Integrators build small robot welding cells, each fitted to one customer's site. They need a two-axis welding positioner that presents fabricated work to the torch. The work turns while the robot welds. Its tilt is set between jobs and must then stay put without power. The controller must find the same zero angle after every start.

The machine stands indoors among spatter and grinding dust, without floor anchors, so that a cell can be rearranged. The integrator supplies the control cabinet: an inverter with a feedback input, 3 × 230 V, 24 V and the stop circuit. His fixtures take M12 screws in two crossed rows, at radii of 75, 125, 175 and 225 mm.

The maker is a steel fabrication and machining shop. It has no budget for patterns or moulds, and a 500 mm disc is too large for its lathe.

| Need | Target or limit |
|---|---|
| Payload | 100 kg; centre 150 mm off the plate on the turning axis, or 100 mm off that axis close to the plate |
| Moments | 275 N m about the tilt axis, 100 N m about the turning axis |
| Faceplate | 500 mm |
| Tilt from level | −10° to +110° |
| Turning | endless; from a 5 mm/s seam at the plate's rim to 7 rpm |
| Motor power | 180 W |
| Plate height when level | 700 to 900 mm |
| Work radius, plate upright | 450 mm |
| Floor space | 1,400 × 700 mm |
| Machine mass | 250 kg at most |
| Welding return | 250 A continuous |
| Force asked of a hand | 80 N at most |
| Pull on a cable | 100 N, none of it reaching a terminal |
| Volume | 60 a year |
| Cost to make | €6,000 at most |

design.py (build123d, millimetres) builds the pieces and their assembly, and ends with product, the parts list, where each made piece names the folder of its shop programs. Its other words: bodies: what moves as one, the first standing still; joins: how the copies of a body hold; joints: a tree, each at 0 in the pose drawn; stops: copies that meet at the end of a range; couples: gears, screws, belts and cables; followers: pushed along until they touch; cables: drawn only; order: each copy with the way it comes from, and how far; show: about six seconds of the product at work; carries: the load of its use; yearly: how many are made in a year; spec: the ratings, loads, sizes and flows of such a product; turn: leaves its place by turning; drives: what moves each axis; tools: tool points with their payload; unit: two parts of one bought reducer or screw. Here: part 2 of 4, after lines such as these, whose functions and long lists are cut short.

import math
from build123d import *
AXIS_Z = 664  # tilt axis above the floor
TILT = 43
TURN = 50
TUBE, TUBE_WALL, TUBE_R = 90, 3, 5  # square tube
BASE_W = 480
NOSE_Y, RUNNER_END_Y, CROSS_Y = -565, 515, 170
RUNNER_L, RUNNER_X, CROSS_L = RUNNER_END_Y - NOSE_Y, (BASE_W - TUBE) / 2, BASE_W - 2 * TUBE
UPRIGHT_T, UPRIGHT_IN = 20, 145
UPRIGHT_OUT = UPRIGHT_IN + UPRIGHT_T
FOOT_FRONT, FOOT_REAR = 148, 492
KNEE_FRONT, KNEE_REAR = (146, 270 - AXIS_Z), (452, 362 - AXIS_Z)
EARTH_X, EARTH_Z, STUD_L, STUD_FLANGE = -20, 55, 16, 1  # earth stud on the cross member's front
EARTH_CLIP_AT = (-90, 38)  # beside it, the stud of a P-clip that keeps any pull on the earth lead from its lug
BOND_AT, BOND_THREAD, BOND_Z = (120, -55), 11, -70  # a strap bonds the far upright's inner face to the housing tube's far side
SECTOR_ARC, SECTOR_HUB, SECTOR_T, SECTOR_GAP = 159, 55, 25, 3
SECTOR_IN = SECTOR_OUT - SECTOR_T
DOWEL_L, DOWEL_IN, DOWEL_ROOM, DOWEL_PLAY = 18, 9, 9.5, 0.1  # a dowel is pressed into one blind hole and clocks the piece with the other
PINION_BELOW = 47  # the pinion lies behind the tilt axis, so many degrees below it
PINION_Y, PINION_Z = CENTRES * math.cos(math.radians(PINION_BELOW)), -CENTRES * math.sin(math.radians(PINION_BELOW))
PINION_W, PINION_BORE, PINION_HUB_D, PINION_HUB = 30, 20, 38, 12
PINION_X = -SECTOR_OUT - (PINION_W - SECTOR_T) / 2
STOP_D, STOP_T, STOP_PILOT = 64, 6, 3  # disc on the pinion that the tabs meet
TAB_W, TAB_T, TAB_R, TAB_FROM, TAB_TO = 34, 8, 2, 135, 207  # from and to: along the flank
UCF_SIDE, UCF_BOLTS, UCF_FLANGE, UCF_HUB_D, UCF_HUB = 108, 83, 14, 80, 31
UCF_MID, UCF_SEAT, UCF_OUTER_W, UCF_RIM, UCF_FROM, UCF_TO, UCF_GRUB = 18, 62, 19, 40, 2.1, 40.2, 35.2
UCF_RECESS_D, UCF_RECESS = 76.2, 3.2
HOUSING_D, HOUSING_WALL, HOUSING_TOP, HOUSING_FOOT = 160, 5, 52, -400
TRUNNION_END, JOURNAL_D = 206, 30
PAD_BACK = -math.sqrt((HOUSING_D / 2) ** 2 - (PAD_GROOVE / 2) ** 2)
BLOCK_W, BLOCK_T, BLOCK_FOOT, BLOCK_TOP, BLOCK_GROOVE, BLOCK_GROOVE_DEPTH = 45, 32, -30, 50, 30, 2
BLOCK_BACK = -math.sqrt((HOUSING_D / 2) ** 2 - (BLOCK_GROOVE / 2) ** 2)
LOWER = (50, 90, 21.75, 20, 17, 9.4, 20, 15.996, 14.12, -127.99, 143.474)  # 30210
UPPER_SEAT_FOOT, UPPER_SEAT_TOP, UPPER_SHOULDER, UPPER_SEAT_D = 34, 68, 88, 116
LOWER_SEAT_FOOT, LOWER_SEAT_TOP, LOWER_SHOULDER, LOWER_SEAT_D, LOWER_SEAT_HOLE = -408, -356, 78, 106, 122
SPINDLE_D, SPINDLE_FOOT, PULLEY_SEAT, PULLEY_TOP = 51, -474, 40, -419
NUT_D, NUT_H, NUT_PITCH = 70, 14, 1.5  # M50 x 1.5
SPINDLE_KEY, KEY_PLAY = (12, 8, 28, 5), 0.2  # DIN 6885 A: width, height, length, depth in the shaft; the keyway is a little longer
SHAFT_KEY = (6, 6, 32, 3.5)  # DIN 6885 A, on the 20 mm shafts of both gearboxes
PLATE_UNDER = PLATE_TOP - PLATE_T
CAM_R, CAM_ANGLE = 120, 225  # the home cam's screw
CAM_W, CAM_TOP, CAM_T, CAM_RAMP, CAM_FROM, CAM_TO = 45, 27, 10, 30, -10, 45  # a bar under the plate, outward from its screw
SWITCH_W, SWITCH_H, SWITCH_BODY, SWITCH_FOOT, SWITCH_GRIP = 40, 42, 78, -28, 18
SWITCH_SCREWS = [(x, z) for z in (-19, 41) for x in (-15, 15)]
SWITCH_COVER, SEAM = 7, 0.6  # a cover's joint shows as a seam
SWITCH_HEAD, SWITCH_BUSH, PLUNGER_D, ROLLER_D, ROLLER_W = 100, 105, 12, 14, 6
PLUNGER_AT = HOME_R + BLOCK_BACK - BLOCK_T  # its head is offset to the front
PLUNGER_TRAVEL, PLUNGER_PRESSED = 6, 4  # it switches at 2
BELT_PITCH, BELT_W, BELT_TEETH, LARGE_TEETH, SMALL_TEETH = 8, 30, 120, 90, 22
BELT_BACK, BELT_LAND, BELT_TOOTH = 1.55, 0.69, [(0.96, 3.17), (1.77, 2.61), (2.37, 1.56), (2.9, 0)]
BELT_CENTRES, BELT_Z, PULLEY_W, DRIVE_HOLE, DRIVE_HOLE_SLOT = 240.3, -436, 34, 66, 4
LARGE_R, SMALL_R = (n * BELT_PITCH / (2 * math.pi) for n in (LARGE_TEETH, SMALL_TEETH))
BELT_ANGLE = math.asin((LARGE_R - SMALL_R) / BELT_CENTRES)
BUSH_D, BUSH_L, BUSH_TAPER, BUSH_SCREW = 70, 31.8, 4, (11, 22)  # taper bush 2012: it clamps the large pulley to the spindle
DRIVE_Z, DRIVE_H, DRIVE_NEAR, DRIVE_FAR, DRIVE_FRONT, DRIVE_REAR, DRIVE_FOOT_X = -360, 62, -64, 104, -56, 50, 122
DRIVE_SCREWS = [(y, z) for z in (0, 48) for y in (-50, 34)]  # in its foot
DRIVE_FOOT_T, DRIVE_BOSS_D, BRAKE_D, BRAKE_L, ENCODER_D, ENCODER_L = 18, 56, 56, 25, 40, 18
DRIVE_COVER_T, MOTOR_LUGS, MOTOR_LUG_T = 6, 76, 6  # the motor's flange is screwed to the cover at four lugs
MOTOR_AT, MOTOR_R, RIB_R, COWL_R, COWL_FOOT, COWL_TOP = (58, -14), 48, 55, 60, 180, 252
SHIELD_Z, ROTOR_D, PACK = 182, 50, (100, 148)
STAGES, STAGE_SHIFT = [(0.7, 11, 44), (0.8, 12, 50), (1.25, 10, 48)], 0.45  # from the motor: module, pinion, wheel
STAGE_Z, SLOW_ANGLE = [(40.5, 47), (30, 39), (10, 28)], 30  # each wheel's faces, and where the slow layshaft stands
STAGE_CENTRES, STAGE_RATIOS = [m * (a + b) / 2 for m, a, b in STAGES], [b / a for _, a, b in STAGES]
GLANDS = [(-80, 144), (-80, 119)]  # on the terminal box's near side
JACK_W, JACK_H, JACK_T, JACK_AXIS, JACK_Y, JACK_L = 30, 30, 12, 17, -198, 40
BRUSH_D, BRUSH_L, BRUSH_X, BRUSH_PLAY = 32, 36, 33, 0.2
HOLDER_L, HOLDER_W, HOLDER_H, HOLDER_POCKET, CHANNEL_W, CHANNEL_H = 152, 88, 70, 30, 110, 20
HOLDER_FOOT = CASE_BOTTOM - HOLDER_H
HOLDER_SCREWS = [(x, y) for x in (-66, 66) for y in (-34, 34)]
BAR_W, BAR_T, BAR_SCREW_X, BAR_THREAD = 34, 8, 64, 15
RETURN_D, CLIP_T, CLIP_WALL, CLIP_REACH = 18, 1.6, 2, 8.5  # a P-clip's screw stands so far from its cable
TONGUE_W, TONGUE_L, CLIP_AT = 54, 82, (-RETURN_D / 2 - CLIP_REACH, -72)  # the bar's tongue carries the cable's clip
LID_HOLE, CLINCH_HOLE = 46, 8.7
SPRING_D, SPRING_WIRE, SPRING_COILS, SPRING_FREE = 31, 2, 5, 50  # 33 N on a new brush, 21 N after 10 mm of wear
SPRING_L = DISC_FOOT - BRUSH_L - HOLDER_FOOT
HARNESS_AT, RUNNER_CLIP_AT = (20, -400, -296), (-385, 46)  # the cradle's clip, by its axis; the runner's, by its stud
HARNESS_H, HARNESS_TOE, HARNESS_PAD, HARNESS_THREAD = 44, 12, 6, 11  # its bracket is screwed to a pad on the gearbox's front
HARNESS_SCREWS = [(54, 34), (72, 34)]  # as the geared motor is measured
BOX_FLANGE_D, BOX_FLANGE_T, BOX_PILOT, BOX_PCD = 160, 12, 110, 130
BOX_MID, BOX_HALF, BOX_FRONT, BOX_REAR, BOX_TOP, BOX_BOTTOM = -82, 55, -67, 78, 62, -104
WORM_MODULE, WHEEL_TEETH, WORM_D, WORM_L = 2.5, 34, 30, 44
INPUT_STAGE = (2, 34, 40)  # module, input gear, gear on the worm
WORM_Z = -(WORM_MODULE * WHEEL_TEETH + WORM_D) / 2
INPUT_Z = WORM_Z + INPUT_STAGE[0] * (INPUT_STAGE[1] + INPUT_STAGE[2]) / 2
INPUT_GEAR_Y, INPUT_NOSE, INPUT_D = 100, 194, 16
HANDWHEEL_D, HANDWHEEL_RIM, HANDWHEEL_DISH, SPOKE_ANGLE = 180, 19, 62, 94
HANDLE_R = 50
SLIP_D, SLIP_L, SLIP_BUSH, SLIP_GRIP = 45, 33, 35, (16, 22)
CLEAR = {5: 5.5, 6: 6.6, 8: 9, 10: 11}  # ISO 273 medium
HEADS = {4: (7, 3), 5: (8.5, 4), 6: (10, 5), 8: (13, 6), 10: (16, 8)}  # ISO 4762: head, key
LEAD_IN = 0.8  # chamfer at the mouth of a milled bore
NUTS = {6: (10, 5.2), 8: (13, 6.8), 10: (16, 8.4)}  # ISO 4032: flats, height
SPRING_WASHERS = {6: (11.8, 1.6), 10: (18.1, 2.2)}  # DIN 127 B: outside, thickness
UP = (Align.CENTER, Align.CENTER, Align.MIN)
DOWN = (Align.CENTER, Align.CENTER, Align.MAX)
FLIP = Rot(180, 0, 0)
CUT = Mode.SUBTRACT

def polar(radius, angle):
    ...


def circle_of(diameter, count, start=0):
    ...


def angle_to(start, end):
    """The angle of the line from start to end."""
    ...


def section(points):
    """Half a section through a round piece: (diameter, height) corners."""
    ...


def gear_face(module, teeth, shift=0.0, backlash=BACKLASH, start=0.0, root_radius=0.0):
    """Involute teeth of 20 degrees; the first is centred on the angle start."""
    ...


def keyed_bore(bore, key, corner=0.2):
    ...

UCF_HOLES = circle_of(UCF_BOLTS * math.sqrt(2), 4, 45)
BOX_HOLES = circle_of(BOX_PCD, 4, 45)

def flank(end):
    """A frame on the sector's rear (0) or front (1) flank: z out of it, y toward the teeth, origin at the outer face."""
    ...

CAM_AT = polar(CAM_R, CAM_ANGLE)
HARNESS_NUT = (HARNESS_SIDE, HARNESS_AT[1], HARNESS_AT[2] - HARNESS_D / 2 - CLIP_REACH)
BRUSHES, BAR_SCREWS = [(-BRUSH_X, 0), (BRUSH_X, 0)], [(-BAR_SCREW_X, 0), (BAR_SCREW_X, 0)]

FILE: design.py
def make_brush_holder():
    with BuildPart() as holder:
        Box(HOLDER_L, HOLDER_W, HOLDER_H, align=UP)
        with Locations((0, 0, HOLDER_H)):
            Box(CHANNEL_W, HOLDER_W, CHANNEL_H, align=DOWN, mode=CUT)
        with BuildSketch():
            with Locations(*BRUSHES):
                Circle((BRUSH_D + BRUSH_PLAY) / 2)
            Circle(HOLDER_POCKET / 2)  # room for the screws of disc and lug
            with Locations(*HOLDER_SCREWS):
                Circle(CLEAR[6] / 2)
        extrude(amount=HOLDER_H, mode=CUT)
        with Locations(*BRUSHES):
            Cone((BRUSH_D + BRUSH_PLAY) / 2 + LEAD_IN, (BRUSH_D + BRUSH_PLAY) / 2, LEAD_IN, align=UP, mode=CUT)
        with Locations(*BAR_SCREWS):
            Cylinder(6 / 2, BAR_THREAD + 4, align=UP, mode=CUT)  # M6
    return holder.part


def make_brush_bar():
    with BuildPart() as bar:
        with BuildSketch():
            RectangleRounded(HOLDER_L, BAR_W, 4)
            RectangleRounded(TONGUE_W, TONGUE_L, 4, align=(Align.CENTER, Align.MAX))
            Circle(10 / 2, mode=CUT)  # M10
            with Locations(CLIP_AT):
                Circle(6 / 2, mode=CUT)  # M6
            with Locations(*BAR_SCREWS, *BRUSHES):
                Circle(CLEAR[6] / 2, mode=CUT)
        extrude(amount=BAR_T)
    return bar.part


def make_brush_spring():
    with BuildPart() as spring:
        Cylinder(SPRING_D / 2, SPRING_L, align=UP)
        Cylinder(SPRING_D / 2 - SPRING_WIRE, SPRING_L, align=UP, mode=CUT)
    return spring.part


# ================================================================ bought: small standard parts
def make_cap_screw(d, length):
    head, key = HEADS[d]
    with BuildPart() as screw:
        revolve(section([(0, -length), (d - 1.2, -length), (d, 0.6 - length), (d, 0), (head, 0), (head, 0.9 * d), (head - 0.18 * d, d), (0, d)]), axis=Axis.Z)
        with BuildSketch(Plane.XY.offset(d)):
            RegularPolygon(key / 2, 6, major_radius=False)
        extrude(amount=-0.55 * d, mode=CUT)
    return screw.part


def make_button_screw(length):  # ISO 7380, M6
    with BuildPart() as screw:
        revolve(section([(0, -length), (4.8, -length), (6, 0.6 - length), (6, 0), (10.5, 0), (10.5, 0.5), (9.5, 1.3), (7.4, 2.5), (4.8, 3.3), (0, 3.3)]), axis=Axis.Z)
        with BuildSketch(Plane.XY.offset(3.3)):
            RegularPolygon(2, 6, major_radius=False)
        extrude(amount=-2.1, mode=CUT)
    return screw.part


def hexagon(flats, height):
    with BuildPart() as head:
        with BuildSketch():
            RegularPolygon(flats / 2, 6, major_radius=False)
        extrude(amount=height)
        edge = 0.06 * flats
        revolve(section([(0, 0), (flats - 0.1, 0), (1.16 * flats, edge), (1.16 * flats, height - edge), (flats - 0.1, height), (0, height)]), axis=Axis.Z,
                mode=Mode.INTERSECT)
    return head.part


def make_jack_screw():  # ISO 4017, M8
    with BuildPart() as screw:
        add(hexagon(NUTS[8][0], 5.3))
        revolve(section([(0, -JACK_L), (6.8, -JACK_L), (8, 0.6 - JACK_L), (8, 0), (0, 0)]), axis=Axis.Z)
    return screw.part


def make_nut(d, flats, height):
    with BuildPart() as nut:
        add(hexagon(flats, height))
        Cylinder(d / 2, height, align=UP, mode=CUT)
    return nut.part


def make_spring_washer(d):
    outside, thickness = SPRING_WASHERS[d]
    with BuildPart() as washer:
        add(make_washer(d + 0.4, outside, thickness))
        with Locations(Location((outside / 2, 0, thickness / 2), (30, 0, 0))):  # its split
            Box(outside, 0.4, 4 * thickness, mode=CUT)
    return washer.part


def make_weld_stud():  # ISO 13918 PT, M6
    with BuildPart() as stud:
        revolve(section([(0, 0), (7.5, 0), (7.5, STUD_FLANGE), (6, STUD_FLANGE), (6, STUD_L - 0.6), (4.8, STUD_L), (0, STUD_L)]), axis=Axis.Z)
    return stud.part


def make_grease_nipple():  # DIN 71412 B, M6; its head leans to +X
    head = Location((0, 0, 4.5), (0, 45, 0))
    with BuildPart() as nipple:
        revolve(section([(0, -5.5), (4.8, -5.5), (6, -4.9), (6, 0), (0, 0)]), axis=Axis.Z)
        with BuildSketch():
            RegularPolygon(9 / 2, 6, major_radius=False, rotation=30)
        extrude(amount=8)
        revolve(head * section([(0, 0), (6, 0), (6, 5), (4.9, 6.4), (4.9, 7.8), (6.5, 8.8), (6.5, 9.9), (3.2, 12.5), (0, 12.5)]), axis=Axis(head))
    return nipple.part


def make_grub_screw(d, length):
    with BuildPart() as screw:
        revolve(section([(0, -length), (d - 2, -length), (d, 1 - length), (d, 0), (0, 0)]), axis=Axis.Z)
        with BuildSketch():
            RegularPolygon(d / 4, 6, major_radius=False)
        extrude(amount=-2, mode=CUT)
    return screw.part


def make_washer(bore, outside, thickness):
    with BuildPart() as washer:
        Cylinder(outside / 2, thickness, align=UP)
        Cylinder(bore / 2, thickness, align=UP, mode=CUT)
    return washer.part


def make_clinch_nut():
    with BuildPart() as nut:
        revolve(section([(6, -0.9), (CLINCH_HOLE, -0.9), (CLINCH_HOLE, 0), (11, 0), (11, 4), (6, 4)]), axis=Axis.Z)
    return nut.part


def make_dowel(d):
    with BuildPart() as dowel:
        Cylinder((d + 0.012) / 2, DOWEL_L, align=UP)  # m6
        chamfer(dowel.edges().filter_by(GeomType.CIRCLE), 0.1 * d)
    return dowel.part


def make_key(width, height, length):
    with BuildPart() as key:
        with BuildSketch():
            SlotOverall(length, width)
        extrude(amount=height)
        chamfer(key.faces().filter_by(Axis.Z).edges(), 0.3)
    return key.part


def make_cup(bore, outside, width, cone, cup, roller, count, angle, lean, apex, slant):
    slope = math.tan(math.radians(angle))
    with BuildPart() as ring:
        Cylinder(outside / 2, cup, align=UP)
        fillet(ring.edges().filter_by(GeomType.CIRCLE).sort_by(Axis.Z)[0], 1.5)
        Cone(0.04 - apex * slope, 0.04 + (cup - apex) * slope, cup, align=UP, mode=CUT)
    return ring.part


def make_cone(bore, outside, width, cone, cup, roller, count, angle, lean, apex, slant):
    half = math.radians(angle - lean)  # the roller's own taper
    slope, long = math.tan(math.radians(lean) - half), 0.68 * cone
    low, high = width - 0.87 * cone, width - 0.19 * cone  # the raceway lies between two ribs
    d_low, d_high = (2 * (z - apex) * slope + 0.1 for z in (low, high))
    cage, flare = (bore + outside) / 4 + 0.2 * roller, 0.41 * cone * math.tan(math.radians(lean))
    with BuildPart() as ring:
        with Locations((0, 0, (low + high) / 2)):
            Cone(cage - flare, cage + flare, 0.82 * cone)
            Cone(cage - flare - 0.12 * roller, cage + flare - 0.12 * roller, 0.82 * cone, mode=CUT)
        with Locations(*[Rot(0, 0, 360 * k / count) * Pos(0, 0, apex) * Rot(0, lean, 0) * Pos(0, 0, slant) for k in range(count)]):
            Cone((slant - long / 2) * math.tan(half), (slant + long / 2) * math.tan(half), long)
        revolve(section([(bore, width - cone), (d_low + 0.24 * roller, width - cone), (d_low + 0.24 * roller, low), (d_low, low), (d_high, high),
                         (d_high + 0.7 * roller, high), (d_high + 0.7 * roller, width), (bore + 3, width), (bore, width - 1.5)]), axis=Axis.Z)
    return ring.part


def make_shaft_seal(shaft, outside, width):
    """Its air side lies on z = 0."""
    case = [(0.93, 0), (1, 0.1), (1, 0.9), (0.93, 1), (0.76, 1), (0.72, 0.95), (0.72, 0.28)]
    lip = [(0.3, 0.28), (0.25, 0.42), (0.3, 0.56), (0.3, 0.76), (0.36, 0.8), (0.36, 0.88), (0.3, 0.95), (0.23, 0.95), (0, 0.72), (0.205, 0.28), (0.22, 0)]
    with BuildPart() as seal:
        revolve(section([(shaft + a * (outside - shaft), b * width) for a, b in case] + [(shaft + 2 * a * width, b * width) for a, b in lip]), axis=Axis.Z)
    return seal.part


def make_lock_nut():
    with BuildPart() as nut:
        revolve(section([(LOWER[0], 0), (NUT_D - 8, 0), (NUT_D, 2), (NUT_D, NUT_H - 4), (NUT_D - 6, NUT_H - 4), (NUT_D - 8, NUT_H), (LOWER[0], NUT_H)]), axis=Axis.Z)
        with PolarLocations(NUT_D / 2, 4):
            Box(5, 6, NUT_H, align=UP, mode=CUT)
    return nut.part


def make_bearing_housing():
    with BuildPart() as housing:
        with BuildSketch():
            RectangleRounded(UCF_SIDE, UCF_SIDE, (UCF_SIDE - UCF_BOLTS) / 2)
        extrude(amount=UCF_FLANGE)
        fillet(housing.edges().group_by(Axis.Z)[-1], 1.5)
        revolve(section([(0, UCF_FLANGE), (UCF_HUB_D + 3, UCF_FLANGE), (UCF_HUB_D - 2, UCF_FLANGE + 3), (UCF_HUB_D - 6, UCF_HUB - 2), (UCF_HUB_D - 10, UCF_HUB),
                         (0, UCF_HUB)]), axis=Axis.Z)
        with Locations(Pos(0, 0, 22) * Rot(0, 90, 0)):  # grease nipple
            Cylinder(4.5, UCF_HUB_D / 2 + 5, align=UP)
            Cylinder(3, UCF_HUB_D / 2 + 12, align=UP)
        with Locations((0, 0, UCF_MID)):
            Sphere(UCF_SEAT / 2 + 0.05, mode=CUT)  # the insert swivels in this seat
        Cylinder(UCF_RECESS_D / 2, UCF_RECESS, align=UP, mode=CUT)
        with Locations(*UCF_HOLES):
            Cylinder(6, UCF_FLANGE, align=UP, mode=CUT)
    return housing.part


def make_bearing_outer_ring():
    with BuildPart() as ring:
        with Locations((0, 0, UCF_MID)):
            Sphere(UCF_SEAT / 2)
            Cylinder(UCF_SEAT, UCF_OUTER_W, mode=Mode.INTERSECT)
            Cylinder(UCF_RIM / 2 + 0.05, UCF_OUTER_W, mode=CUT)
            with Locations((0, 0, -UCF_OUTER_W / 2), (0, 0, UCF_OUTER_W / 2)):
                Cylinder(0.43 * UCF_SEAT, 2.4, mode=CUT)  # the seals lie a little deep
    return ring.part


GRUBS = [Rot(0, 0, angle) * Pos(UCF_RIM / 2, 0, UCF_GRUB) * Rot(0, 90, 0) for angle in (60, 180)]


def make_bearing_inner_ring():
    with BuildPart() as ring:
        revolve(section([(JOURNAL_D + 1, UCF_FROM), (UCF_RIM, UCF_FROM), (UCF_RIM, UCF_TO - 0.6), (UCF_RIM - 1.2, UCF_TO), (JOURNAL_D, UCF_TO),
                         (JOURNAL_D, UCF_FROM + 0.5)]), axis=Axis.Z)
        with Locations(*GRUBS):
            Cylinder(6 / 2, 14, mode=CUT)  # M6
    return ring.part


def ball_bearing(bore, outside, width):
    """A sealed bearing inside a bought unit, centred on z = 0."""
    band, side = (outside - bore) / 3.5, width / 2
    face = [(bore + 0.08, side), (bore + band, side), (bore + band, side - 0.6), (outside - band, side - 0.6), (outside - band, side), (outside, side)]
    with BuildPart() as bearing:
        revolve(section(face + [(d, -z) for d, z in face[::-1]]), axis=Axis.Z)
    return bearing.part


def key_seat(shaft, height):
    """Where the key of a shaft along Z lies: on its +X side, at that height."""
    return Pos(shaft, 0, height) * Rot(0, 90, 0)


# ================================================================ bought: tilt gearbox and handwheel
# In the case's frame the output runs along X. Each shaft is drawn along its own Z.
OUTPUT = Plane((0, 0, 0), x_dir=(0, *polar(1, 180 - PINION_BELOW)), z_dir=(1, 0, 0)).location  # its key points at the tilt axis
WORM = Plane((BOX_MID, 0, WORM_Z), x_dir=(0, 0, 1), z_dir=(0, 1, 0)).location
INPUT = Plane((BOX_MID, 0, INPUT_Z), x_dir=(0, 0, -1), z_dir=(0, 1, 0)).location
BOX_BEARINGS = ([(OUTPUT * Pos(0, 0, BOX_MID + side * 42), (30, 55, 13)) for side in (-1, 1)] + [(WORM * Pos(0, 0, y), (17, 40, 12)) for y in (-52, 72)]
                + [(INPUT * Pos(0, 0, y), (20, 42, 12)) for y in (126, INPUT_NOSE - 16)])
SIDE_SCREWS = circle_of(108, 8)
TEETH_X = PINION_X + UPRIGHT_OUT  # where the pinion's teeth begin
SHOULDER_X, OUTPUT_END = TEETH_X - PINION_HUB, TEETH_X + PINION_W - STOP_PILOT - 1
OUTPUT_KEY = key_seat(PINION_BORE / 2 - SHAFT_KEY[3], (SHOULDER_X + OUTPUT_END) / 2)


def make_tilt_gearbox_case():
    near, far = BOX_MID - BOX_HALF, BOX_MID + BOX_HALF
    with BuildPart() as case:
        with BuildSketch(Plane.YZ.offset(near)):  # wheel room
            with Locations((BOX_FRONT, -48)):
                Rectangle(BOX_REAR - BOX_FRONT, BOX_TOP + 42, align=Align.MIN)
            Circle(63)
            with Locations((0, BOX_TOP - 6)):
                Rectangle(200, 20, align=(Align.CENTER, Align.MIN), mode=CUT)
        extrude(amount=2 * BOX_HALF)
        with BuildSketch(Plane.XY.offset(BOX_TOP - 6)):  # top, with its lip
            with Locations((BOX_MID, (BOX_FRONT + BOX_REAR) / 2)):
                RectangleRounded(2 * BOX_HALF + 2, BOX_REAR - BOX_FRONT + 3, 6)
        extrude(amount=7)
        fillet(case.edges().group_by(Axis.Z)[-1], 4)
        with BuildSketch(Plane.XZ.offset(-BOX_FRONT)):  # worm room, with cooling ribs below and on its outer side
            with Locations((BOX_MID - 6, BOX_BOTTOM)):
                Rectangle(72, 60, align=(Align.CENTER, Align.MIN))
                with GridLocations(14, 0, 5, 1):
                    SlotOverall(24, 7, rotation=90, mode=CUT)
            with Locations((near + 2, BOX_BOTTOM - 2)):
                Rectangle(14, 26, align=Align.MIN)
            with Locations(*[(near + 8, z) for z in (-72, -60)]):
                Rectangle(12, 5, align=Align.MIN)
        extrude(amount=BOX_FRONT - BOX_REAR)
        with BuildSketch(Plane.YZ.offset(near)):  # the outer rib rises to the rear
            Polygon((BOX_FRONT, BOX_BOTTOM - 2), (BOX_REAR, BOX_BOTTOM - 2), (BOX_REAR, BOX_BOTTOM + 13), align=None)
        extrude(amount=18, mode=CUT)
        with BuildSketch(Plane.XY.offset(BOX_BOTTOM + 13)):  # the ribs run into a buttress against the input stage's flange
            Polygon((near - 6, BOX_REAR), (near - 6, 62), (near + 3, 42), (near + 20, 42), (near + 20, BOX_REAR), align=None)
        with BuildSketch(Plane.XY.offset(-35)):
            Polygon((near - 6, BOX_REAR), (near - 6, 74), (near + 1, 68), (near + 20, 68), (near + 20, BOX_REAR), align=None)
        loft()
        with BuildSketch(Plane.XZ.offset(-BOX_REAR)):  # flange of the input stage
            with Locations((BOX_MID, -10)):
                RectangleRounded(122, 156, 18)
            with Locations((BOX_MID, WORM_Z)):
                Circle(49)
        extrude(amount=-14)
        with BuildSketch(Plane.XZ.offset(-BOX_REAR - 14)):  # its cover
            with Locations((BOX_MID, -8)):
                RectangleRounded(126, 146, 26)
            with Locations((BOX_MID, WORM_Z)):
                Circle(48)
        extrude(amount=-28)
        revolve(INPUT * section([(0, 120), (76, 120), (60, 140), (56, INPUT_NOSE - 3), (50, INPUT_NOSE), (0, INPUT_NOSE)]), axis=Axis(INPUT))
        revolve(OUTPUT * section([(0, 3.5), (BOX_PILOT - 1.05, 3.5), (BOX_PILOT - 0.05, 3), (BOX_PILOT - 0.05, 0), (BOX_FLANGE_D, 0),
                                  (BOX_FLANGE_D, 2 - BOX_FLANGE_T), (BOX_FLANGE_D - 4, -BOX_FLANGE_T),
                                  (100, -BOX_FLANGE_T), (92, far + 6), (122, far + 6), (122, far), (0, far)]), axis=Axis.X)  # output flange, IEC size 160
        revolve(OUTPUT * section([(0, near), (124, near), (124, near - 4), (120, near - 6), (92, near - 6), (84, near - 11), (62, near - 11), (60, near - 10),
                                  (0, near - 10)]), axis=Axis.X)  # side cover
        revolve(WORM * section([(0, BOX_FRONT), (58, BOX_FRONT), (56, BOX_FRONT - 2), (50, BOX_FRONT - 2), (50, BOX_FRONT - 1), (47, BOX_FRONT - 1),
                                (47, BOX_FRONT - 3), (0, BOX_FRONT - 3)]), axis=Axis(WORM))  # worm's end cap
        with Locations(*[Location((BOX_MID + side * 43, BOX_FRONT, -19), (90, 0, 0)) for side in (-1, 1)]):  # level and drain plugs
            Cylinder(6.5, 1.5, align=UP)
            Cylinder(3, 1.5, align=UP, mode=CUT)
        with Locations(*[Location((near - 6, y, z), (0, -90, 0)) for y, z in SIDE_SCREWS], *[Location((far + 6, y, z), (0, 90, 0)) for y, z in SIDE_SCREWS],
                       *[Location((BOX_MID - 61, BOX_REAR + 7, z), (0, -90, 0)) for z in (-35, -70)]):  # screw heads, painted over
            Cylinder(4, 3, align=UP)
        with Locations(*[Location((near - 11, *polar(35, angle)), (0, 90, 0)) for angle in (135, 180, 225)]):  # holes for a pin spanner in the side cover
            Cylinder(2, 3, align=UP, mode=CUT)
        with Locations(*[Location((0, y, z), (0, 90, 0)) for y, z in BOX_HOLES]):
            Cylinder(8 / 2, BOX_FLANGE_T, align=DOWN, mode=CUT)  # M8
        # the inside
        revolve(OUTPUT * section([(0, 4), (30.1, 4), (30.1, -12), (46, -12), (46, BOX_MID + 48.5), (55, BOX_MID + 48.5), (55, BOX_MID + 35.5), (104, BOX_MID + 35.5),
                                  (104, BOX_MID - 35.5),
                                  (55, BOX_MID - 35.5), (55, BOX_MID - 48.5), (46, BOX_MID - 48.5), (46, near - 2), (0, near - 2)]), axis=Axis.X, mode=CUT)
        revolve(WORM * section([(0, -62), (34, -62), (34, -58), (40, -58), (40, -46), (46, -46), (46, 66), (40, 66), (40, 78), (34, 78), (34, 88), (88, 88),
                                (88, 112), (0, 112)]), axis=Axis(WORM), mode=CUT)
        revolve(INPUT * section([(0, 88), (78, 88), (78, 112), (42, 112), (42, 132), (36, 132), (36, INPUT_NOSE - 22), (42, INPUT_NOSE - 22), (42, INPUT_NOSE - 10),
                                 (20.1, INPUT_NOSE - 10), (20.1, INPUT_NOSE), (0, INPUT_NOSE)]),
                axis=Axis(INPUT), mode=CUT)
    return case.part


def make_tilt_gearbox_bearings():
    with BuildPart() as bearings:
        for place, size in BOX_BEARINGS:
            add(place * ball_bearing(*size))
    return bearings.part


def make_tilt_gearbox_breather():
    with BuildPart() as breather:
        with BuildSketch():
            RegularPolygon(6.5, 6)
        extrude(amount=5)
        revolve(section([(0, 5), (7, 5), (7, 8), (11, 8), (11, 16), (7, 19), (0, 19)]), axis=Axis.Z)
    return breather.part


def make_tilt_gearbox_output():  # bronze wheel on its shaft
    end, half = OUTPUT_END, 9
    twist = math.degrees(half * WORM_MODULE / WORM_D / (WORM_MODULE * WHEEL_TEETH / 2))  # the teeth lean at the worm's lead angle
    with BuildPart() as shaft:
        revolve(section([(0, BOX_MID - 50), (30, BOX_MID - 50), (30, BOX_MID - 35.4), (38, BOX_MID - 35.4), (38, BOX_MID - 18), (54, BOX_MID - 18),
                         (54, BOX_MID + 18), (38, BOX_MID + 18), (38, BOX_MID + 35.4), (30, BOX_MID + 35.4),
                         (30, SHOULDER_X), (PINION_BORE - 0.02, SHOULDER_X), (PINION_BORE - 0.02, end - 0.5), (PINION_BORE - 1, end), (6, end), (6, end - 18),
                         (0, end - 18)]), axis=Axis.Z)
        gap = 270 - (180 - PINION_BELOW) + 180 / WHEEL_TEETH
        loft([Pos(0, 0, BOX_MID + side * half) * gear_face(WORM_MODULE, WHEEL_TEETH, backlash=0.35, start=gap + side * twist) for side in (-1, 1)], ruled=True)
        with BuildSketch(Plane(OUTPUT_KEY)):
            SlotOverall(SHAFT_KEY[2], SHAFT_KEY[0])
        extrude(amount=SHAFT_KEY[1], mode=CUT)
    return shaft.part


def make_tilt_gearbox_worm():
    lead, tip, root = math.pi * WORM_MODULE, WORM_D + 2 * WORM_MODULE, WORM_D - 2.5 * WORM_MODULE
    slope = math.tan(math.radians(20))
    with BuildPart() as turn:
        with BuildLine() as helix:
            Helix(lead, lead, WORM_D / 2)
        groove = [(d, side * (lead / 4 + 0.1 + (d - WORM_D) / 2 * slope)) for side, ends in ((-1, (root, tip + 1)), (1, (tip + 1, root))) for d in ends]
        sweep(section(groove), path=helix.line, is_frenet=True)
    with BuildPart() as worm:
        revolve(section([(0, -59), (17, -59), (17, -45.9), (23, -45.9), (23, -WORM_L / 2 - 3), (tip, 3 - WORM_L / 2), (tip, WORM_L / 2 - 3), (23, WORM_L / 2 + 3),
                         (23, 65.9), (17, 65.9), (17, INPUT_GEAR_Y + 10), (0, INPUT_GEAR_Y + 10)]), axis=Axis.Z)
        for k in range(-4, 4):
            add(Pos(0, 0, (k + 0.5) * lead) * turn.part, mode=CUT)
        extrude(Pos(0, 0, INPUT_GEAR_Y - 8) * gear_face(INPUT_STAGE[0], INPUT_STAGE[2], start=180 / INPUT_STAGE[2]), amount=16, dir=(0, 0, 1))
    return worm.part


HANDWHEEL_Y, HANDWHEEL_KEY = INPUT_NOSE + 4, (5, 5, 20, 3)
HANDWHEEL_TURN = Rot(0, 0, SPOKE_ANGLE + 90)


def make_tilt_gearbox_input():
    end = HANDWHEEL_Y + SLIP_L - 1
    with BuildPart() as shaft:
        revolve(section([(0, INPUT_GEAR_Y - 10), (20, INPUT_GEAR_Y - 10), (20, 132.1), (26, 132.1), (26, INPUT_NOSE - 22.1), (20, INPUT_NOSE - 22.1),
                         (20, HANDWHEEL_Y), (INPUT_D - 0.02, HANDWHEEL_Y), (INPUT_D - 0.02, end - 0.5),
                         (INPUT_D - 1, end), (6, end), (6, end - 20), (0, end - 20)]), axis=Axis.Z)
        extrude(Pos(0, 0, INPUT_GEAR_Y - 9) * gear_face(*INPUT_STAGE[:2]), amount=18, dir=(0, 0, 1))
        with BuildSketch(Plane(HANDWHEEL_TURN * key_seat(INPUT_D / 2 - HANDWHEEL_KEY[3], HANDWHEEL_Y + 12))):
            SlotOverall(HANDWHEEL_KEY[2], HANDWHEEL_KEY[0])
        extrude(amount=HANDWHEEL_KEY[1], mode=CUT)
    return shaft.part


def make_handwheel():
    rim = (HANDWHEEL_D - HANDWHEEL_RIM) / 2
    with BuildPart() as wheel:
        low, high = SLIP_GRIP  # its web lies between the hub's linings
        revolve(section([(SLIP_BUSH + 0.1, low), (SLIP_D + 2, low), (SLIP_D + 2, low - 5), (SLIP_D + 10, low - 5), (SLIP_D + 10, high + 7), (SLIP_D + 2, high + 7),
                         (SLIP_D + 2, high), (SLIP_BUSH + 0.1, high)]), axis=Axis.Z)
        with Locations((0, 0, HANDWHEEL_DISH)):
            Torus(rim, HANDWHEEL_RIM / 2)
        for angle in (0, 120, 240):
            with BuildSketch(Plane(Rot(0, 0, angle) * Location((SLIP_D / 2 + 2, 0, high - 2), (0, 90, 0)))):
                Ellipse(8, 10)
            with BuildSketch(Plane(Rot(0, 0, angle) * Location((rim - 1, 0, HANDWHEEL_DISH), (0, 90, 0)))):
                Ellipse(6.5, 8.5)
            loft()
        handle = Rot(0, 0, 120) * Pos(HANDLE_R, 0, HANDWHEEL_DISH + HANDWHEEL_RIM / 2)  # crank handle, on a spoke's boss behind the gearbox
        revolve(handle * section([(0, -34), (16, -34), (16, 0), (11, 0), (11, 18), (20, 48), (20, 62), (12, 72), (0, 72)]), axis=Axis(handle))
    return wheel.part


def make_slip_hub():  # setting nut, disc spring, two linings and flange
    low, high = SLIP_GRIP
    with BuildPart() as hub:
        revolve(section([(0, 0), (SLIP_D, 0), (SLIP_D, low - 8), (SLIP_D - 6, low - 8), (SLIP_D, low - 5), (SLIP_D, low), (SLIP_BUSH, low), (SLIP_BUSH, high),
                         (SLIP_D, high), (SLIP_D, SLIP_L), (0, SLIP_L)]), axis=Axis.Z)
        with PolarLocations(SLIP_D / 2, 4, 45):  # slots for a hook spanner
            Box(4, 5, low - 8, align=UP, mode=CUT)
        extrude(keyed_bore(INPUT_D, HANDWHEEL_KEY[0]), amount=SLIP_L, mode=CUT)
    return hub.part


# ================================================================ bought: geared brake motor
# Drawn about the output shaft, with the gearbox's base on z = 0.
MOTOR = Pos(*MOTOR_AT)
PULLEY_SHOULDER = BELT_Z + BELT_W / 2 + 3 - DRIVE_Z
EARS = [(DRIVE_NEAR - 2, y) for y in (DRIVE_FRONT + 6, DRIVE_REAR - 10)]
EAR_SCREWS = [(x - 7, y, 9) for x, y in EARS]
COVER_SCREWS = [(DRIVE_NEAR + 8, DRIVE_REAR - 8), (4, DRIVE_REAR - 6), (DRIVE_NEAR + 11, DRIVE_FRONT + 11)]
COVER_PLUGS = [(DRIVE_NEAR + 7, DRIVE_FRONT + 27), (DRIVE_NEAR + 21, DRIVE_FRONT + 7)]
HARNESS_TAPPED = [Location((x, DRIVE_FRONT - HARNESS_PAD, z), (90, 0, 0)) for x, z in HARNESS_SCREWS]
LUG_SCREWS = circle_of(MOTOR_LUGS * math.sqrt(2), 4, 45)
SLOW_AT = polar(STAGE_CENTRES[2], SLOW_ANGLE)
SLOW_REACH = math.dist(SLOW_AT, MOTOR_AT)
FAST_ANGLE = angle_to(SLOW_AT, MOTOR_AT) + math.degrees(math.acos((STAGE_CENTRES[1] ** 2 + SLOW_REACH**2 - STAGE_CENTRES[0] ** 2) / (2 * STAGE_CENTRES[1] * SLOW_REACH)))
FAST_AT = tuple(a + b for a, b in zip(SLOW_AT, polar(STAGE_CENTRES[1], FAST_ANGLE)))
SHAFTS = [MOTOR_AT, FAST_AT, SLOW_AT, (0, 0)]
LAY_BEARINGS = [(FAST_AT, (6, 15, 6)), (SLOW_AT, (8, 19, 6))]
DRIVE_BEARINGS = [((0, 0, -30), (25, 47, 12)), ((0, 0, 1), (25, 47, 12)), *[((*shaft, z), size) for shaft, size in LAY_BEARINGS for z in (4.5, 52)],
                  ((*MOTOR_AT, 72), (12, 32, 10)), ((*MOTOR_AT, SHIELD_Z - 7), (12, 32, 10))]


def stage_pinion(k):
    """The pinion of a stage about its own axis; a tooth points at the wheel."""
    (module, teeth, _), (low, high) = STAGES[k], STAGE_Z[k]
    with BuildPart() as pinion:
        extrude(Pos(0, 0, low - 0.5) * gear_face(module, teeth, STAGE_SHIFT, 0.1, angle_to(SHAFTS[k], SHAFTS[k + 1])), amount=high - low + 1, dir=(0, 0, 1))
    return pinion.part


def stage_wheel(k):
    (module, _, teeth), (low, high) = STAGES[k], STAGE_Z[k]
    with BuildPart() as wheel:
        extrude(Pos(0, 0, low) * gear_face(module, teeth, -STAGE_SHIFT, 0.1, angle_to(SHAFTS[k + 1], SHAFTS[k]) + 180 / teeth), amount=high - low, dir=(0, 0, 1))
    return wheel.part

def make_drive_gearbox_case():
    middle, size = ((DRIVE_NEAR + DRIVE_FAR) / 2, (DRIVE_FRONT + DRIVE_REAR) / 2), (DRIVE_FAR - DRIVE_NEAR, DRIVE_REAR - DRIVE_FRONT)
    with BuildPart() as case:
        with BuildSketch(Plane.XY.offset(DRIVE_H - 12)):  # cover
            with Locations(middle):
                RectangleRounded(*size, 9)
        extrude(amount=12)
        fillet(case.edges().group_by(Axis.Z)[-1], 4)
        with BuildSketch(Plane.XY.offset(DRIVE_H - DRIVE_COVER_T)):  # its seam
            with Locations(middle):
                Rectangle(size[0] + 2, size[1] + 2)
                RectangleRounded(size[0] - 2 * SEAM, size[1] - 2 * SEAM, 9, mode=CUT)
        extrude(amount=-SEAM, mode=CUT)
        with Locations(*[(x, y, DRIVE_H) for x, y in COVER_PLUGS]):  # its two dowels' bosses
            Cylinder(3, 1.5, align=UP)
        with BuildSketch():
            with Locations(middle):
                RectangleRounded(size[0] - 4, size[1] - 4, 7)
        extrude(amount=DRIVE_H - 12)
        with BuildSketch():  # base, with two ears
            with Locations((middle[0], middle[1] - 2)):
                RectangleRounded(*size, 4)
            with Locations(*EARS):
                Circle(12)
        extrude(amount=9)
        with Locations(*[(x + 3, y, 9) for x, y in EARS]):  # the ears blend into the corners
            Cone(10, 3, 22, align=UP)
        with BuildSketch(Plane.XY.offset(9)):  # the front one flares out over both walls
            Polygon((DRIVE_NEAR + 3, DRIVE_FRONT + 36), (DRIVE_NEAR - 6, DRIVE_FRONT + 12), (DRIVE_NEAR + 2, DRIVE_FRONT - 2), (DRIVE_NEAR + 30, DRIVE_FRONT + 3), align=None)
        with BuildSketch(Plane.XY.offset(34)):
            Polygon((DRIVE_NEAR + 6, DRIVE_FRONT + 22), (DRIVE_NEAR + 3, DRIVE_FRONT + 12), (DRIVE_NEAR + 8, DRIVE_FRONT + 4), (DRIVE_NEAR + 18, DRIVE_FRONT + 6), align=None)
        loft()
        with Locations(*EAR_SCREWS):
            Cylinder(5, 22, align=UP, mode=CUT)
        with BuildSketch(Plane.YZ.offset(DRIVE_FOOT_X)):  # foot
            with Locations((-8, 24)):
                RectangleRounded(112, 76, 6)
        extrude(amount=-DRIVE_FOOT_T)
        with Locations((DRIVE_FAR - 4, middle[1], 6)):
            Box(10, size[1] - 24, 46, align=(Align.MIN, Align.CENTER, Align.MIN))
        with Locations((18, DRIVE_FRONT + 2, 22)):  # pad of the rating plate
            Box(42, 2, 24)
        with BuildSketch(Plane.XZ.offset(HARNESS_PAD - DRIVE_FRONT)):  # pad of the harness bracket
            with Locations(*HARNESS_SCREWS):
                Rectangle(18, 24)
        extrude(amount=-HARNESS_PAD - 3)
        with Locations(*HARNESS_TAPPED):
            Cylinder(6 / 2, HARNESS_THREAD, align=DOWN, mode=CUT)  # M6
        Cylinder(DRIVE_BOSS_D / 2, 44, align=DOWN)  # boss of the output bearings
        with Locations(*[Location((DRIVE_FOOT_X, y, z), (0, 90, 0)) for y, z in DRIVE_SCREWS]):
            Cylinder(8 / 2, DRIVE_FOOT_T, align=DOWN, mode=CUT)  # M8
        # the inside
        with BuildSketch(Plane.XY.offset(8)):
            with Locations(middle):
                RectangleRounded(size[0] - 14, size[1] - 14, 12)
        extrude(amount=40, mode=CUT)
        revolve(section([(0, -44), (25.1, -44), (25.1, -36), (47, -36), (47, -24), (40, -24), (40, -5), (47, -5), (47, 8), (0, 8)]), axis=Axis.Z, mode=CUT)
        for shaft, (_, outside, _) in LAY_BEARINGS:
            with Locations((*shaft, 1.5)):
                Cylinder(outside / 2, 53.5, align=UP, mode=CUT)
        with Locations((*MOTOR_AT, 40)):
            Cylinder(8, DRIVE_H, align=UP, mode=CUT)
    return case.part


LID_SCREWS = [Location((x, -MOTOR_R - 38, 132 + z), (90, 0, 0)) for x in (-26, 26) for z in (-28, 28)]


def make_motor_housing():
    with BuildPart() as housing:
        revolve(section([(0, DRIVE_H), (92, DRIVE_H), (92, DRIVE_H + 6), (2 * MOTOR_R + 4, DRIVE_H + 14), (2 * MOTOR_R + 4, DRIVE_H + 20),
                         (2 * MOTOR_R, DRIVE_H + 20), (2 * MOTOR_R, SHIELD_Z), (0, SHIELD_Z)]), axis=Axis.Z)
        with BuildSketch(Plane.XY.offset(DRIVE_H)):  # lugs of its flange
            for angle in (45, -45):
                SlotCenterToCenter(MOTOR_LUGS * math.sqrt(2), 13, rotation=angle)
        extrude(amount=MOTOR_LUG_T)
        with BuildSketch(Plane.XY.offset(DRIVE_H + 20)):  # cooling ribs
            with PolarLocations(MOTOR_R + 2, 24):
                Rectangle(2 * (RIB_R - MOTOR_R - 2), 4)
        extrude(amount=SHIELD_Z - DRIVE_H - 20)
        with PolarLocations(MOTOR_R + 5, 3):  # lugs that carry the cowl
            with Locations((0, 0, SHIELD_Z - 4)):
                Box(2 * (COWL_R - 1 - MOTOR_R - 5) - 0.4, 9, 16, align=UP)
        with Locations((0, -MOTOR_R + 8, 132)):  # terminal box
            Box(62, 42, 66, align=(Align.CENTER, Align.MAX, Align.CENTER))
        with BuildSketch(Plane.XZ.offset(MOTOR_R + 34)):  # its lid
            with Locations((0, 132)):
                RectangleRounded(66, 70, 7)
        with BuildSketch(Plane.XZ.offset(MOTOR_R + 48)):
            with Locations((0, 132)):
                RectangleRounded(56, 60, 7)
        loft()
        with BuildSketch(Plane.XZ.offset(MOTOR_R + 30)):  # the box's rim, with the lid's seam before it
            with Locations((0, 132)):
                RectangleRounded(66, 70, 7)
        extrude(amount=4 - SEAM)
        with Locations(*LID_SCREWS):  # the lid's corners are sunk for its screws
            Cylinder(4.5, 12, align=UP, mode=CUT)
        # the inside
        revolve(section([(0, DRIVE_H), (16, DRIVE_H), (16, 66), (32, 66), (32, 78), (86, 80), (86, SHIELD_Z - 12), (32, SHIELD_Z - 12), (32, SHIELD_Z - 1),
                         (16, SHIELD_Z - 1), (16, SHIELD_Z), (0, SHIELD_Z)]), axis=Axis.Z, mode=CUT)
        with Locations((0, -MOTOR_R - 2, 132)):
            Box(54, 42, 52, align=(Align.CENTER, Align.MAX, Align.CENTER), mode=CUT)
        with Locations(*[Location((-31, y - MOTOR_AT[1], z), (0, 90, 0)) for y, z in GLANDS]):
            Cylinder(5, 10, mode=CUT)
    return housing.part


def make_motor_stator():  # laminations and end windings
    low, high = PACK
    with BuildPart() as stator:
        revolve(section([(ROTOR_D + 0.6, low), (ROTOR_D + 5, low), (ROTOR_D + 7, low - 16), (76, low - 16), (78, low), (86, low),
                         (86, high), (78, high), (76, high + 16), (ROTOR_D + 7, high + 16), (ROTOR_D + 5, high), (ROTOR_D + 0.6, high)]), axis=Axis.Z)
    return stator.part


def make_motor_brake():  # friction flange, armature and coil body
    with BuildPart() as brake:
        revolve(section([(19, 0), (BRAKE_D, 0), (BRAKE_D, BRAKE_L - 1), (BRAKE_D - 2, BRAKE_L), (19, BRAKE_L), (19, 7.05), (42, 7.05), (42, 2.95), (19, 2.95)]),
                axis=Axis.Z)
        with Locations((0, 0, 10)):
            add(make_washer(BRAKE_D - 6, BRAKE_D + 4, 0.6), mode=CUT)  # air gap
    return brake.part


def make_motor_encoder():  # on the brake's back, round the rotor's shaft
    with BuildPart() as encoder:
        revolve(section([(10.1, 0), (ENCODER_D, 0), (ENCODER_D, ENCODER_L - 1), (ENCODER_D - 2, ENCODER_L), (10.1, ENCODER_L)]), axis=Axis.Z)
    return encoder.part


def make_motor_rotor():  # with its pinion, brake disc and fan
    (low, high), nose, fan = PACK, STAGE_Z[0][1] + 0.5, SHIELD_Z + BRAKE_L + ENCODER_L + 2
    with BuildPart() as rotor:
        revolve(section([(0, nose), (12, nose), (12, 77.1), (16, 77.1), (16, low - 6), (46, low - 6), (ROTOR_D, low), (ROTOR_D, high), (46, high + 6), (16, high + 6),
                         (16, SHIELD_Z - 12.1), (12, SHIELD_Z - 12.1),
                         (12, SHIELD_Z + 3), (40, SHIELD_Z + 3), (40, SHIELD_Z + 7), (18, SHIELD_Z + 7), (18, SHIELD_Z + 13), (10, SHIELD_Z + 13),
                         (10, fan), (90, fan), (90, fan + 2), (22, fan + 4), (22, fan + 18), (0, fan + 18)]), axis=Axis.Z)
        with PolarLocations(27, 7):
            with Locations((0, 0, fan + 1)):
                Box(36, 2, 16, align=UP)
        add(stage_pinion(0))
    return rotor.part


def make_motor_cowl():
    with BuildPart() as cowl:
        with Locations((0, 0, COWL_FOOT)):
            Cylinder(COWL_R, COWL_TOP - COWL_FOOT, align=UP)
        fillet(cowl.edges().group_by(Axis.Z)[-1], 20)
        offset(amount=-1, openings=cowl.faces().sort_by(Axis.Z)[0])
        with BuildSketch(Plane.XY.offset(COWL_TOP)):  # air grille
            with Locations(*[(x, y) for x in range(-32, 33, 8) for y in range(-32, 33, 8) if math.hypot(x, y) < 35]):
                Rectangle(6, 6)
        extrude(amount=-1, mode=CUT)
    return cowl.part


def make_motor_fittings():
    """The unit's bright screws and its two cable glands."""
    with BuildPart() as fittings:
        with Locations(*[(x, y, DRIVE_H) for x, y in COVER_SCREWS], *EAR_SCREWS, *[MOTOR * Pos(x, y, DRIVE_H + MOTOR_LUG_T) for x, y in LUG_SCREWS]):
            Cylinder(4.2, 4, align=UP)
        with Locations(*[MOTOR * screw for screw in LID_SCREWS]):
            Cylinder(3.5, 3, align=UP)
        with Locations(*[MOTOR * Rot(0, 0, angle) * Location((COWL_R, 0, COWL_FOOT + 8), (0, 90, 0)) for angle in (0, 120, 240)]):
            Cylinder(4, 3, align=UP)
        for y, z in GLANDS:
            with BuildSketch(Plane.YZ.offset(MOTOR_AT[0] - 31)):
                with Locations((y, z)):
                    RegularPolygon(10, 6, major_radius=False)
            extrude(amount=-13)
            with Locations(Location((MOTOR_AT[0] - 31, y, z), (0, -90, 0))):
                Cone(10, 7.5, 21, align=UP)
                Cylinder(5, 21, align=UP, mode=CUT)
    return fittings.part


def drive_layshaft(k):
    """It carries the wheel of stage k and the pinion of the next."""
    journal = LAY_BEARINGS[k][1][0]
    with BuildPart() as shaft:
        revolve(section([(0, 2), (journal, 2), (journal, 7.6), (journal + 1.5, 7.6), (journal + 1.5, 48.9), (journal, 48.9), (journal, 54.5), (0, 54.5)]), axis=Axis.Z)
        add(stage_wheel(k))
        add(stage_pinion(k + 1))
    return shaft.part


def make_drive_fast_shaft():
    return drive_layshaft(0)


def make_drive_layshaft():
    return drive_layshaft(1)


def make_drive_output():
    end = PULLEY_SHOULDER - PULLEY_W - 1
    with BuildPart() as shaft:
        revolve(section([(0, end + 20), (6, end + 20), (6, end), (PINION_BORE - 1, end), (PINION_BORE - 0.02, end + 0.5), (PINION_BORE - 0.02, PULLEY_SHOULDER),
                         (25, PULLEY_SHOULDER),
                         (25, -23.9), (30, -23.9), (30, -5.1), (25, -5.1), (25, STAGE_Z[2][1]), (0, STAGE_Z[2][1])]), axis=Axis.Z)
        add(stage_wheel(2))
        with BuildSketch(Plane(key_seat(PINION_BORE / 2 - SHAFT_KEY[3], BELT_Z - DRIVE_Z))):
            SlotOverall(SHAFT_KEY[2], SHAFT_KEY[0])
        extrude(amount=SHAFT_KEY[1], mode=CUT)
    return shaft.part


def make_drive_bearings():
    with BuildPart() as bearings:
        for at, size in DRIVE_BEARINGS:
            add(Pos(*at) * ball_bearing(*size))
    return bearings.part


# ================================================================ bought: belt and pulleys
BELT_RUN = BELT_CENTRES * math.cos(BELT_ANGLE)
SMALL_WRAP, LARGE_WRAP = SMALL_R * (math.pi - 2 * BELT_ANGLE), LARGE_R * (math.pi + 2 * BELT_ANGLE)
BELT_LENGTH = 2 * BELT_RUN + SMALL_WRAP + LARGE_WRAP


def belt_point(along, out):
    """A point of the belt: along its pitch line from the middle of the large pulley's wrap, and out from that line."""
    along = (along + BELT_LENGTH / 2) % BELT_LENGTH - BELT_LENGTH / 2
    side, s = math.copysign(1, along), abs(along)
    if s <= LARGE_WRAP / 2 + BELT_RUN:
        turn, run = min(s, LARGE_WRAP / 2) / LARGE_R, max(s - LARGE_WRAP / 2, 0)
        return side * ((LARGE_R + out) * math.sin(turn) + run * math.cos(turn)), (LARGE_R + out) * math.cos(turn) - run * math.sin(turn)
    turn = (BELT_LENGTH / 2 - s) / SMALL_R
    return side * (SMALL_R + out) * math.sin(turn), -BELT_CENTRES - (SMALL_R + out) * math.cos(turn)


def make_belt():
    tooth = [(-u, depth) for u, depth in BELT_TOOTH[::-1]] + BELT_TOOTH
    ends = [LARGE_WRAP / 2, LARGE_WRAP / 2 + BELT_RUN]
    a, b, c, d = (belt_point(s, BELT_BACK) for s in (*ends, -ends[1], -ends[0]))
    with BuildPart() as belt:
        with BuildSketch():
            with BuildLine():
                Line(a, b)
                ThreePointArc(b, belt_point(BELT_LENGTH / 2, BELT_BACK), c)
                Line(c, d)
                ThreePointArc(d, belt_point(0, BELT_BACK), a)
            make_face()
            Polygon(*[belt_point(-k * BELT_LENGTH / BELT_TEETH - u, -BELT_LAND - depth) for k in range(BELT_TEETH) for u, depth in tooth], align=None, mode=CUT)
        extrude(amount=BELT_W / 2, both=True)
    return belt.part


def pulley_face(teeth, start):
    """HTD 8M teeth; the first groove lies at the angle start."""
    radius = teeth * BELT_PITCH / (2 * math.pi) - BELT_LAND - 0.1
    edges = []
    for k in range(teeth):
        turn = Rot(0, 0, start + 360 * k / teeth)
        mouth = math.degrees(math.asin(3.1 / radius))
        edges += [turn * Edge.make_three_point_arc(polar(radius, -mouth), (radius - 3.4, 0), polar(radius, mouth)),
                  turn * Edge.make_line(polar(radius, mouth), polar(radius, 360 / teeth - mouth))]
    return Face(Wire(edges))


# The bush's small end lies on z = 0, against the spindle's shoulder; pulley and bush reach down from there.
BUSH_TIP = BUSH_D - 2 * BUSH_L * math.tan(math.radians(BUSH_TAPER))
BUSH_SCREWS = [(0, side * BUSH_D / 2, -BUSH_L) for side in (-1, 1)]


def make_large_pulley():
    with BuildPart() as pulley:
        extrude(pulley_face(LARGE_TEETH, 90 - TURN), amount=PULLEY_W, dir=(0, 0, -1))
        with Locations((0, 0, -PULLEY_W), (0, 0, -13)):
            add(make_washer(100, 208, 13), mode=CUT)  # web
        with Locations((0, 0, -6)):
            add(make_washer(88, 100, 6), mode=CUT)  # the hub's nose passes inside the cover's screws
        with PolarLocations(77, 6):
            Cylinder(20, PULLEY_W, align=DOWN, mode=CUT)
        revolve(section([(0, 0), (BUSH_TIP, 0), (BUSH_D, -BUSH_L), (100, -BUSH_L), (100, -PULLEY_W), (0, -PULLEY_W)]), axis=Axis.Z, mode=CUT)
        with Locations(*BUSH_SCREWS):
            Cylinder(BUSH_SCREW[0] / 2, BUSH_SCREW[1], align=UP, mode=CUT)
    return pulley.part


def make_taper_bush():  # with its two screws, which draw it into the hub and shut on the spindle
    with BuildPart() as bush:
        Cone(BUSH_D / 2, BUSH_TIP / 2, BUSH_L, align=DOWN)
        with Locations(*BUSH_SCREWS):
            Cylinder(BUSH_SCREW[0] / 2, BUSH_SCREW[1], align=UP)
        with BuildSketch(Plane.XY.offset(-BUSH_L)):
            with Locations(*[(x, y) for x, y, _ in BUSH_SCREWS]):
                RegularPolygon(BUSH_SCREW[0] / 4, 6, major_radius=False)
        extrude(amount=6, mode=CUT)
        extrude(keyed_bore(PULLEY_SEAT, SPINDLE_KEY[0]), amount=-BUSH_L, mode=CUT)
        Cone(PULLEY_SEAT / 2, PULLEY_SEAT / 2 + LEAD_IN, LEAD_IN, align=DOWN, mode=CUT)
        Box(BUSH_D, 1.5, BUSH_L, align=(Align.MAX, Align.CENTER, Align.MAX), mode=CUT)  # its slit
    return bush.part


def make_small_pulley():
    with BuildPart() as pulley:
        extrude(pulley_face(SMALL_TEETH, 270), amount=PULLEY_W + 2, dir=(0, 0, 1))
        with Locations((0, 0, 0), (0, 0, PULLEY_W + 0.5)):
            Cylinder(30, 1.5, align=UP)  # flanges
        extrude(keyed_bore(PINION_BORE, SHAFT_KEY[0]), amount=PULLEY_W + 2, mode=CUT)
    return pulley.part


# ================================================================ bought: switch, brushes, lugs, clip and plugs
# The switch's back lies on z = 0, its cable leaves at y = 0, and its plunger points along +Y.
PLUNGER = Plane((0, 0, PLUNGER_AT), x_dir=(1, 0, 0), z_dir=(0, 1, 0)).location
COLLAR_T, ROLLER_TOP = 4, PLATE_UNDER - CAM_T - SWITCH_FOOT
COLLAR_FLOOR, COLLAR_ROOF = SWITCH_BODY + 2, SWITCH_BODY + 2 + COLLAR_T + PLUNGER_TRAVEL


def make_home_switch():
    with BuildPart() as switch:
        Box(SWITCH_W, SWITCH_BODY, SWITCH_H, align=(Align.CENTER, Align.MIN, Align.MIN))
        chamfer(switch.edges().filter_by(Axis.X).group_by(Axis.Y)[0].sort_by(Axis.Z)[-1], 9)
        fillet(switch.edges().filter_by(Axis.Y).group_by(Axis.Z)[-1], 2)
        with BuildSketch(Plane.XY.offset(SWITCH_H)):  # sunk panel
            with Locations((0, SWITCH_BODY / 2)):
                RectangleRounded(30, 44, 3)
        extrude(amount=-0.8, mode=CUT)
        with BuildSketch(Plane.XY.offset(SWITCH_H - SWITCH_COVER)):  # the cover's seam
            with Locations((0, SWITCH_BODY / 2)):
                Rectangle(SWITCH_W, SWITCH_BODY)
                Rectangle(SWITCH_W - 2 * SEAM, SWITCH_BODY, mode=CUT)
        extrude(amount=SEAM, mode=CUT)
        with Locations(*[(0, y, SWITCH_H) for y in (13, SWITCH_BODY - 9)]):  # the cover's screws
            Cylinder(3, 1, align=UP)
            Box(6, 1, 1, align=UP, mode=CUT)
        with BuildSketch(Plane.XY.offset(SWITCH_GRIP)):  # recesses for the screws' heads
            with Locations(*[(x + math.copysign(1, x), z - SWITCH_FOOT) for x, z in SWITCH_SCREWS]):
                SlotOverall(12, 10)
        extrude(amount=SWITCH_H, mode=CUT)
        with Locations(*[(x, z - SWITCH_FOOT) for x, z in SWITCH_SCREWS]):
            Cylinder(CLEAR[5] / 2, SWITCH_GRIP, align=UP, mode=CUT)
        with Locations((0, SWITCH_BODY, PLUNGER_AT + 11)):  # head
            Box(30, SWITCH_HEAD - SWITCH_BODY, 40, align=(Align.CENTER, Align.MIN, Align.MAX))
        with Locations(PLUNGER):
            with Locations((0, 0, SWITCH_HEAD)):
                Cylinder(9, SWITCH_BUSH - SWITCH_HEAD, align=UP)
            with Locations((0, 0, COLLAR_FLOOR)):
                Cylinder(8, COLLAR_ROOF - COLLAR_FLOOR, align=UP, mode=CUT)
                Cylinder(PLUNGER_D / 2 + 0.05, SWITCH_BUSH - COLLAR_FLOOR, align=UP, mode=CUT)
    return switch.part


def make_switch_plunger():
    collar, centre = COLLAR_ROOF - PLUNGER_PRESSED, ROLLER_TOP - ROLLER_D / 2
    with BuildPart() as plunger:
        revolve(section([(0, collar - COLLAR_T), (15, collar - COLLAR_T), (15, collar), (PLUNGER_D, collar), (PLUNGER_D, centre + 2), (0, centre + 2)]), axis=Axis.Z)
        with Locations((0, 0, centre)):
            Cylinder(ROLLER_D / 2, ROLLER_W, rotation=(90, 0, 0))
    return plunger.part


def make_switch_gland():
    with BuildPart() as gland:
        with BuildSketch():
            RegularPolygon(11, 6, major_radius=False)
        extrude(amount=4)
        Cone(10, 7, 12, align=UP)
        Cylinder(4.6, 12, align=UP, mode=CUT)
    return gland.part


def make_brush():
    with BuildPart() as brush:
        Cylinder(BRUSH_D / 2, BRUSH_L, align=UP)
        chamfer(brush.edges().filter_by(GeomType.CIRCLE), 0.8)
    return brush.part


def make_cable_lug(hole, palm, thickness, tube, reach, barrel):
    with BuildPart() as lug:
        with BuildSketch():
            Circle(palm / 2)
            Rectangle(palm / 2 + 1.2, palm, align=(Align.MIN, Align.CENTER))
            Circle(hole / 2, mode=CUT)
        extrude(amount=thickness)
        with BuildSketch(Plane.YZ.offset(palm / 2 + 1)):  # the flat palm opens into the tube
            with Locations((0, thickness / 2)):
                RectangleRounded(palm, thickness, 0.2 * thickness)
        with BuildSketch(Plane.YZ.offset(reach - barrel)):
            with Locations((0, tube / 2)):
                RectangleRounded(tube, tube, tube / 2 - 0.02)
        loft()
        with Locations(Location((reach, 0, tube / 2), (0, 90, 0))):
            Cylinder(tube / 2, barrel, align=DOWN)
            Cylinder(0.39 * tube, barrel - 1, align=DOWN, mode=CUT)
    return lug.part


def make_cable_clip(d):
    """Its screw stands on the origin, and a cable of diameter d runs along Y."""
    with BuildPart() as clip:
        with BuildSketch(Plane.XZ):
            with Locations((-7, 0)):
                Rectangle(7 + d / 2 + CLIP_REACH, CLIP_T, align=Align.MIN)
            with Locations((d / 2 + CLIP_REACH, d / 2 + CLIP_WALL)):
                Circle(d / 2 + CLIP_WALL)
                Circle(d / 2, mode=CUT)
        extrude(amount=7.5, both=True)
        Cylinder(6.4 / 2, CLIP_T, align=UP, mode=CUT)
    return clip.part


def make_plug(d, length):
    """A cable plug along Z; the cable enters at z = 0."""
    with BuildPart() as plug:
        revolve(section([(0, 0), (0.6 * d, 0), (0.8 * d, 0.2 * length), (d, 0.25 * length), (d, 0.75 * length), (0.55 * d, 0.75 * length), (0.55 * d, length),
                         (0, length)]), axis=Axis.Z)
    return plug.part


# ================================================================ places
def at(origin, x_dir, z_dir):
    return Plane(origin, x_dir=x_dir, z_dir=z_dir).location


X, Y, Z = Vector(1, 0, 0), Vector(0, 1, 0), Vector(0, 0, 1)
CRADLE = Pos(0, 0, AXIS_Z) * Rot(TILT, 0, 0)
TABLE = CRADLE * Rot(0, 0, TURN)
DRIVE = CRADLE * Pos(0, -BELT_CENTRES, DRIVE_Z)
GEARBOX = Pos(-UPRIGHT_OUT, PINION_Y, AXIS_Z + PINION_Z)
NEAR_UPRIGHT = at((-UPRIGHT_OUT, 0, AXIS_Z), Y, X)
BACK_PLATE = Pos(0, FOOT_REAR, TUBE) * Rot(math.degrees(math.atan2(KNEE_REAR[1] + AXIS_Z - TUBE, KNEE_REAR[0] - FOOT_REAR)), 0, 0) * Pos(0, 1, 0)
EARTHS = [at((EARTH_X, CROSS_Y - TUBE / 2, EARTH_Z), -X, -Y), CRADLE * at((HOUSING_D / 2, 0, BOND_Z), -Z, X)]
BOND = at((UPRIGHT_IN, BOND_AT[0], AXIS_Z + BOND_AT[1]), (0, *BOND_AT), -X)
EARTH_PALMS = [*[stud * Pos(0, 0, STUD_FLANGE + NUTS[6][1]) for stud in EARTHS], BOND]
EARTH_END = at((-138, -200, 0), Y, Z)  # this lug goes to the cabinet's earth bar
BEARINGS = [at((side * UPRIGHT_OUT, 0, AXIS_Z), -Y, side * X) for side in (-1, 1)]
RUNNERS = [at((side * RUNNER_X, (NOSE_Y + RUNNER_END_Y) / 2, TUBE / 2), -Y, Z) for side in (-1, 1)]
REAR_BEAM = at((0, RUNNER_END_Y + TUBE / 2, TUBE / 2), X, Y)
CAPS = [place * at((RUNNER_L / 2, 0, -TUBE / 2), X, -Y) for place in RUNNERS] + [REAR_BEAM * at((side * BASE_W / 2, 0, -TUBE / 2), side * X, -side * Y)
        for side in (-1, 1)]
NEAR_SIDE = CRADLE * at((0, 0, 0), (0, *polar(1, SECTOR_ARC - 180)), -X)  # z runs out along the near trunnion, x to the sector's rear end
FAR_SIDE = CRADLE * Rot(0, 90, 0)
SECTOR = NEAR_SIDE * Pos(0, 0, SECTOR_IN)
TABS = [SECTOR * flank(0), SECTOR * flank(1) * Pos(0, 0, TAB_T) * Rot(0, 180, 0)]
PINION = GEARBOX * OUTPUT * Pos(0, 0, TEETH_X)
HANDWHEEL = GEARBOX * INPUT * HANDWHEEL_TURN * Pos(0, 0, HANDWHEEL_Y)
PAD = CRADLE * at((0, PAD_BACK, HOUSING_FOOT), X, -Y)
BLOCK = CRADLE * at((0, BLOCK_BACK, BLOCK_FOOT), X, -Y)
SWITCH = CRADLE * at((0, BLOCK_BACK - BLOCK_T, SWITCH_FOOT), X, -Y)
SWITCH_GLAND = SWITCH * at((0, 0, 18), X, -Y)
JACK = CRADLE * at((0, JACK_Y + JACK_T, HOUSING_FOOT + JACK_AXIS), X, Y)  # on the block's rear face
TOP_COVER = CRADLE * Pos(0, 0, UPPER_SEAT_TOP)
FOOT_COVER = CRADLE * Pos(0, 0, LOWER_SEAT_FOOT) * FLIP
PLATE = TABLE * Pos(0, 0, PLATE_UNDER)
CAM = PLATE * Pos(*CAM_AT) * Rot(0, 0, CAM_ANGLE) * FLIP
HOLDER = CRADLE * Pos(0, 0, HOLDER_FOOT)
LUG = HOLDER * at((0, 0, -BAR_T), -Y, -Z)
CLIP = HOLDER * Pos(*CLIP_AT, -BAR_T) * FLIP
SMALL_PULLEY = DRIVE * Pos(0, 0, PULLEY_SHOULDER - PULLEY_W - 2)
CLIP_STUD = at((TUBE - BASE_W / 2, *RUNNER_CLIP_AT), -Z, X)
HARNESS_CLIPS = [CRADLE * at(HARNESS_NUT, Z, -X), CLIP_STUD * Pos(0, 0, STUD_FLANGE)]
EARTH_CLIP_STUD = at((EARTH_CLIP_AT[0], CROSS_Y - TUBE / 2, EARTH_CLIP_AT[1]), Z, -Y)
EARTH_CLIP = EARTH_CLIP_STUD * Pos(0, 0, STUD_FLANGE)
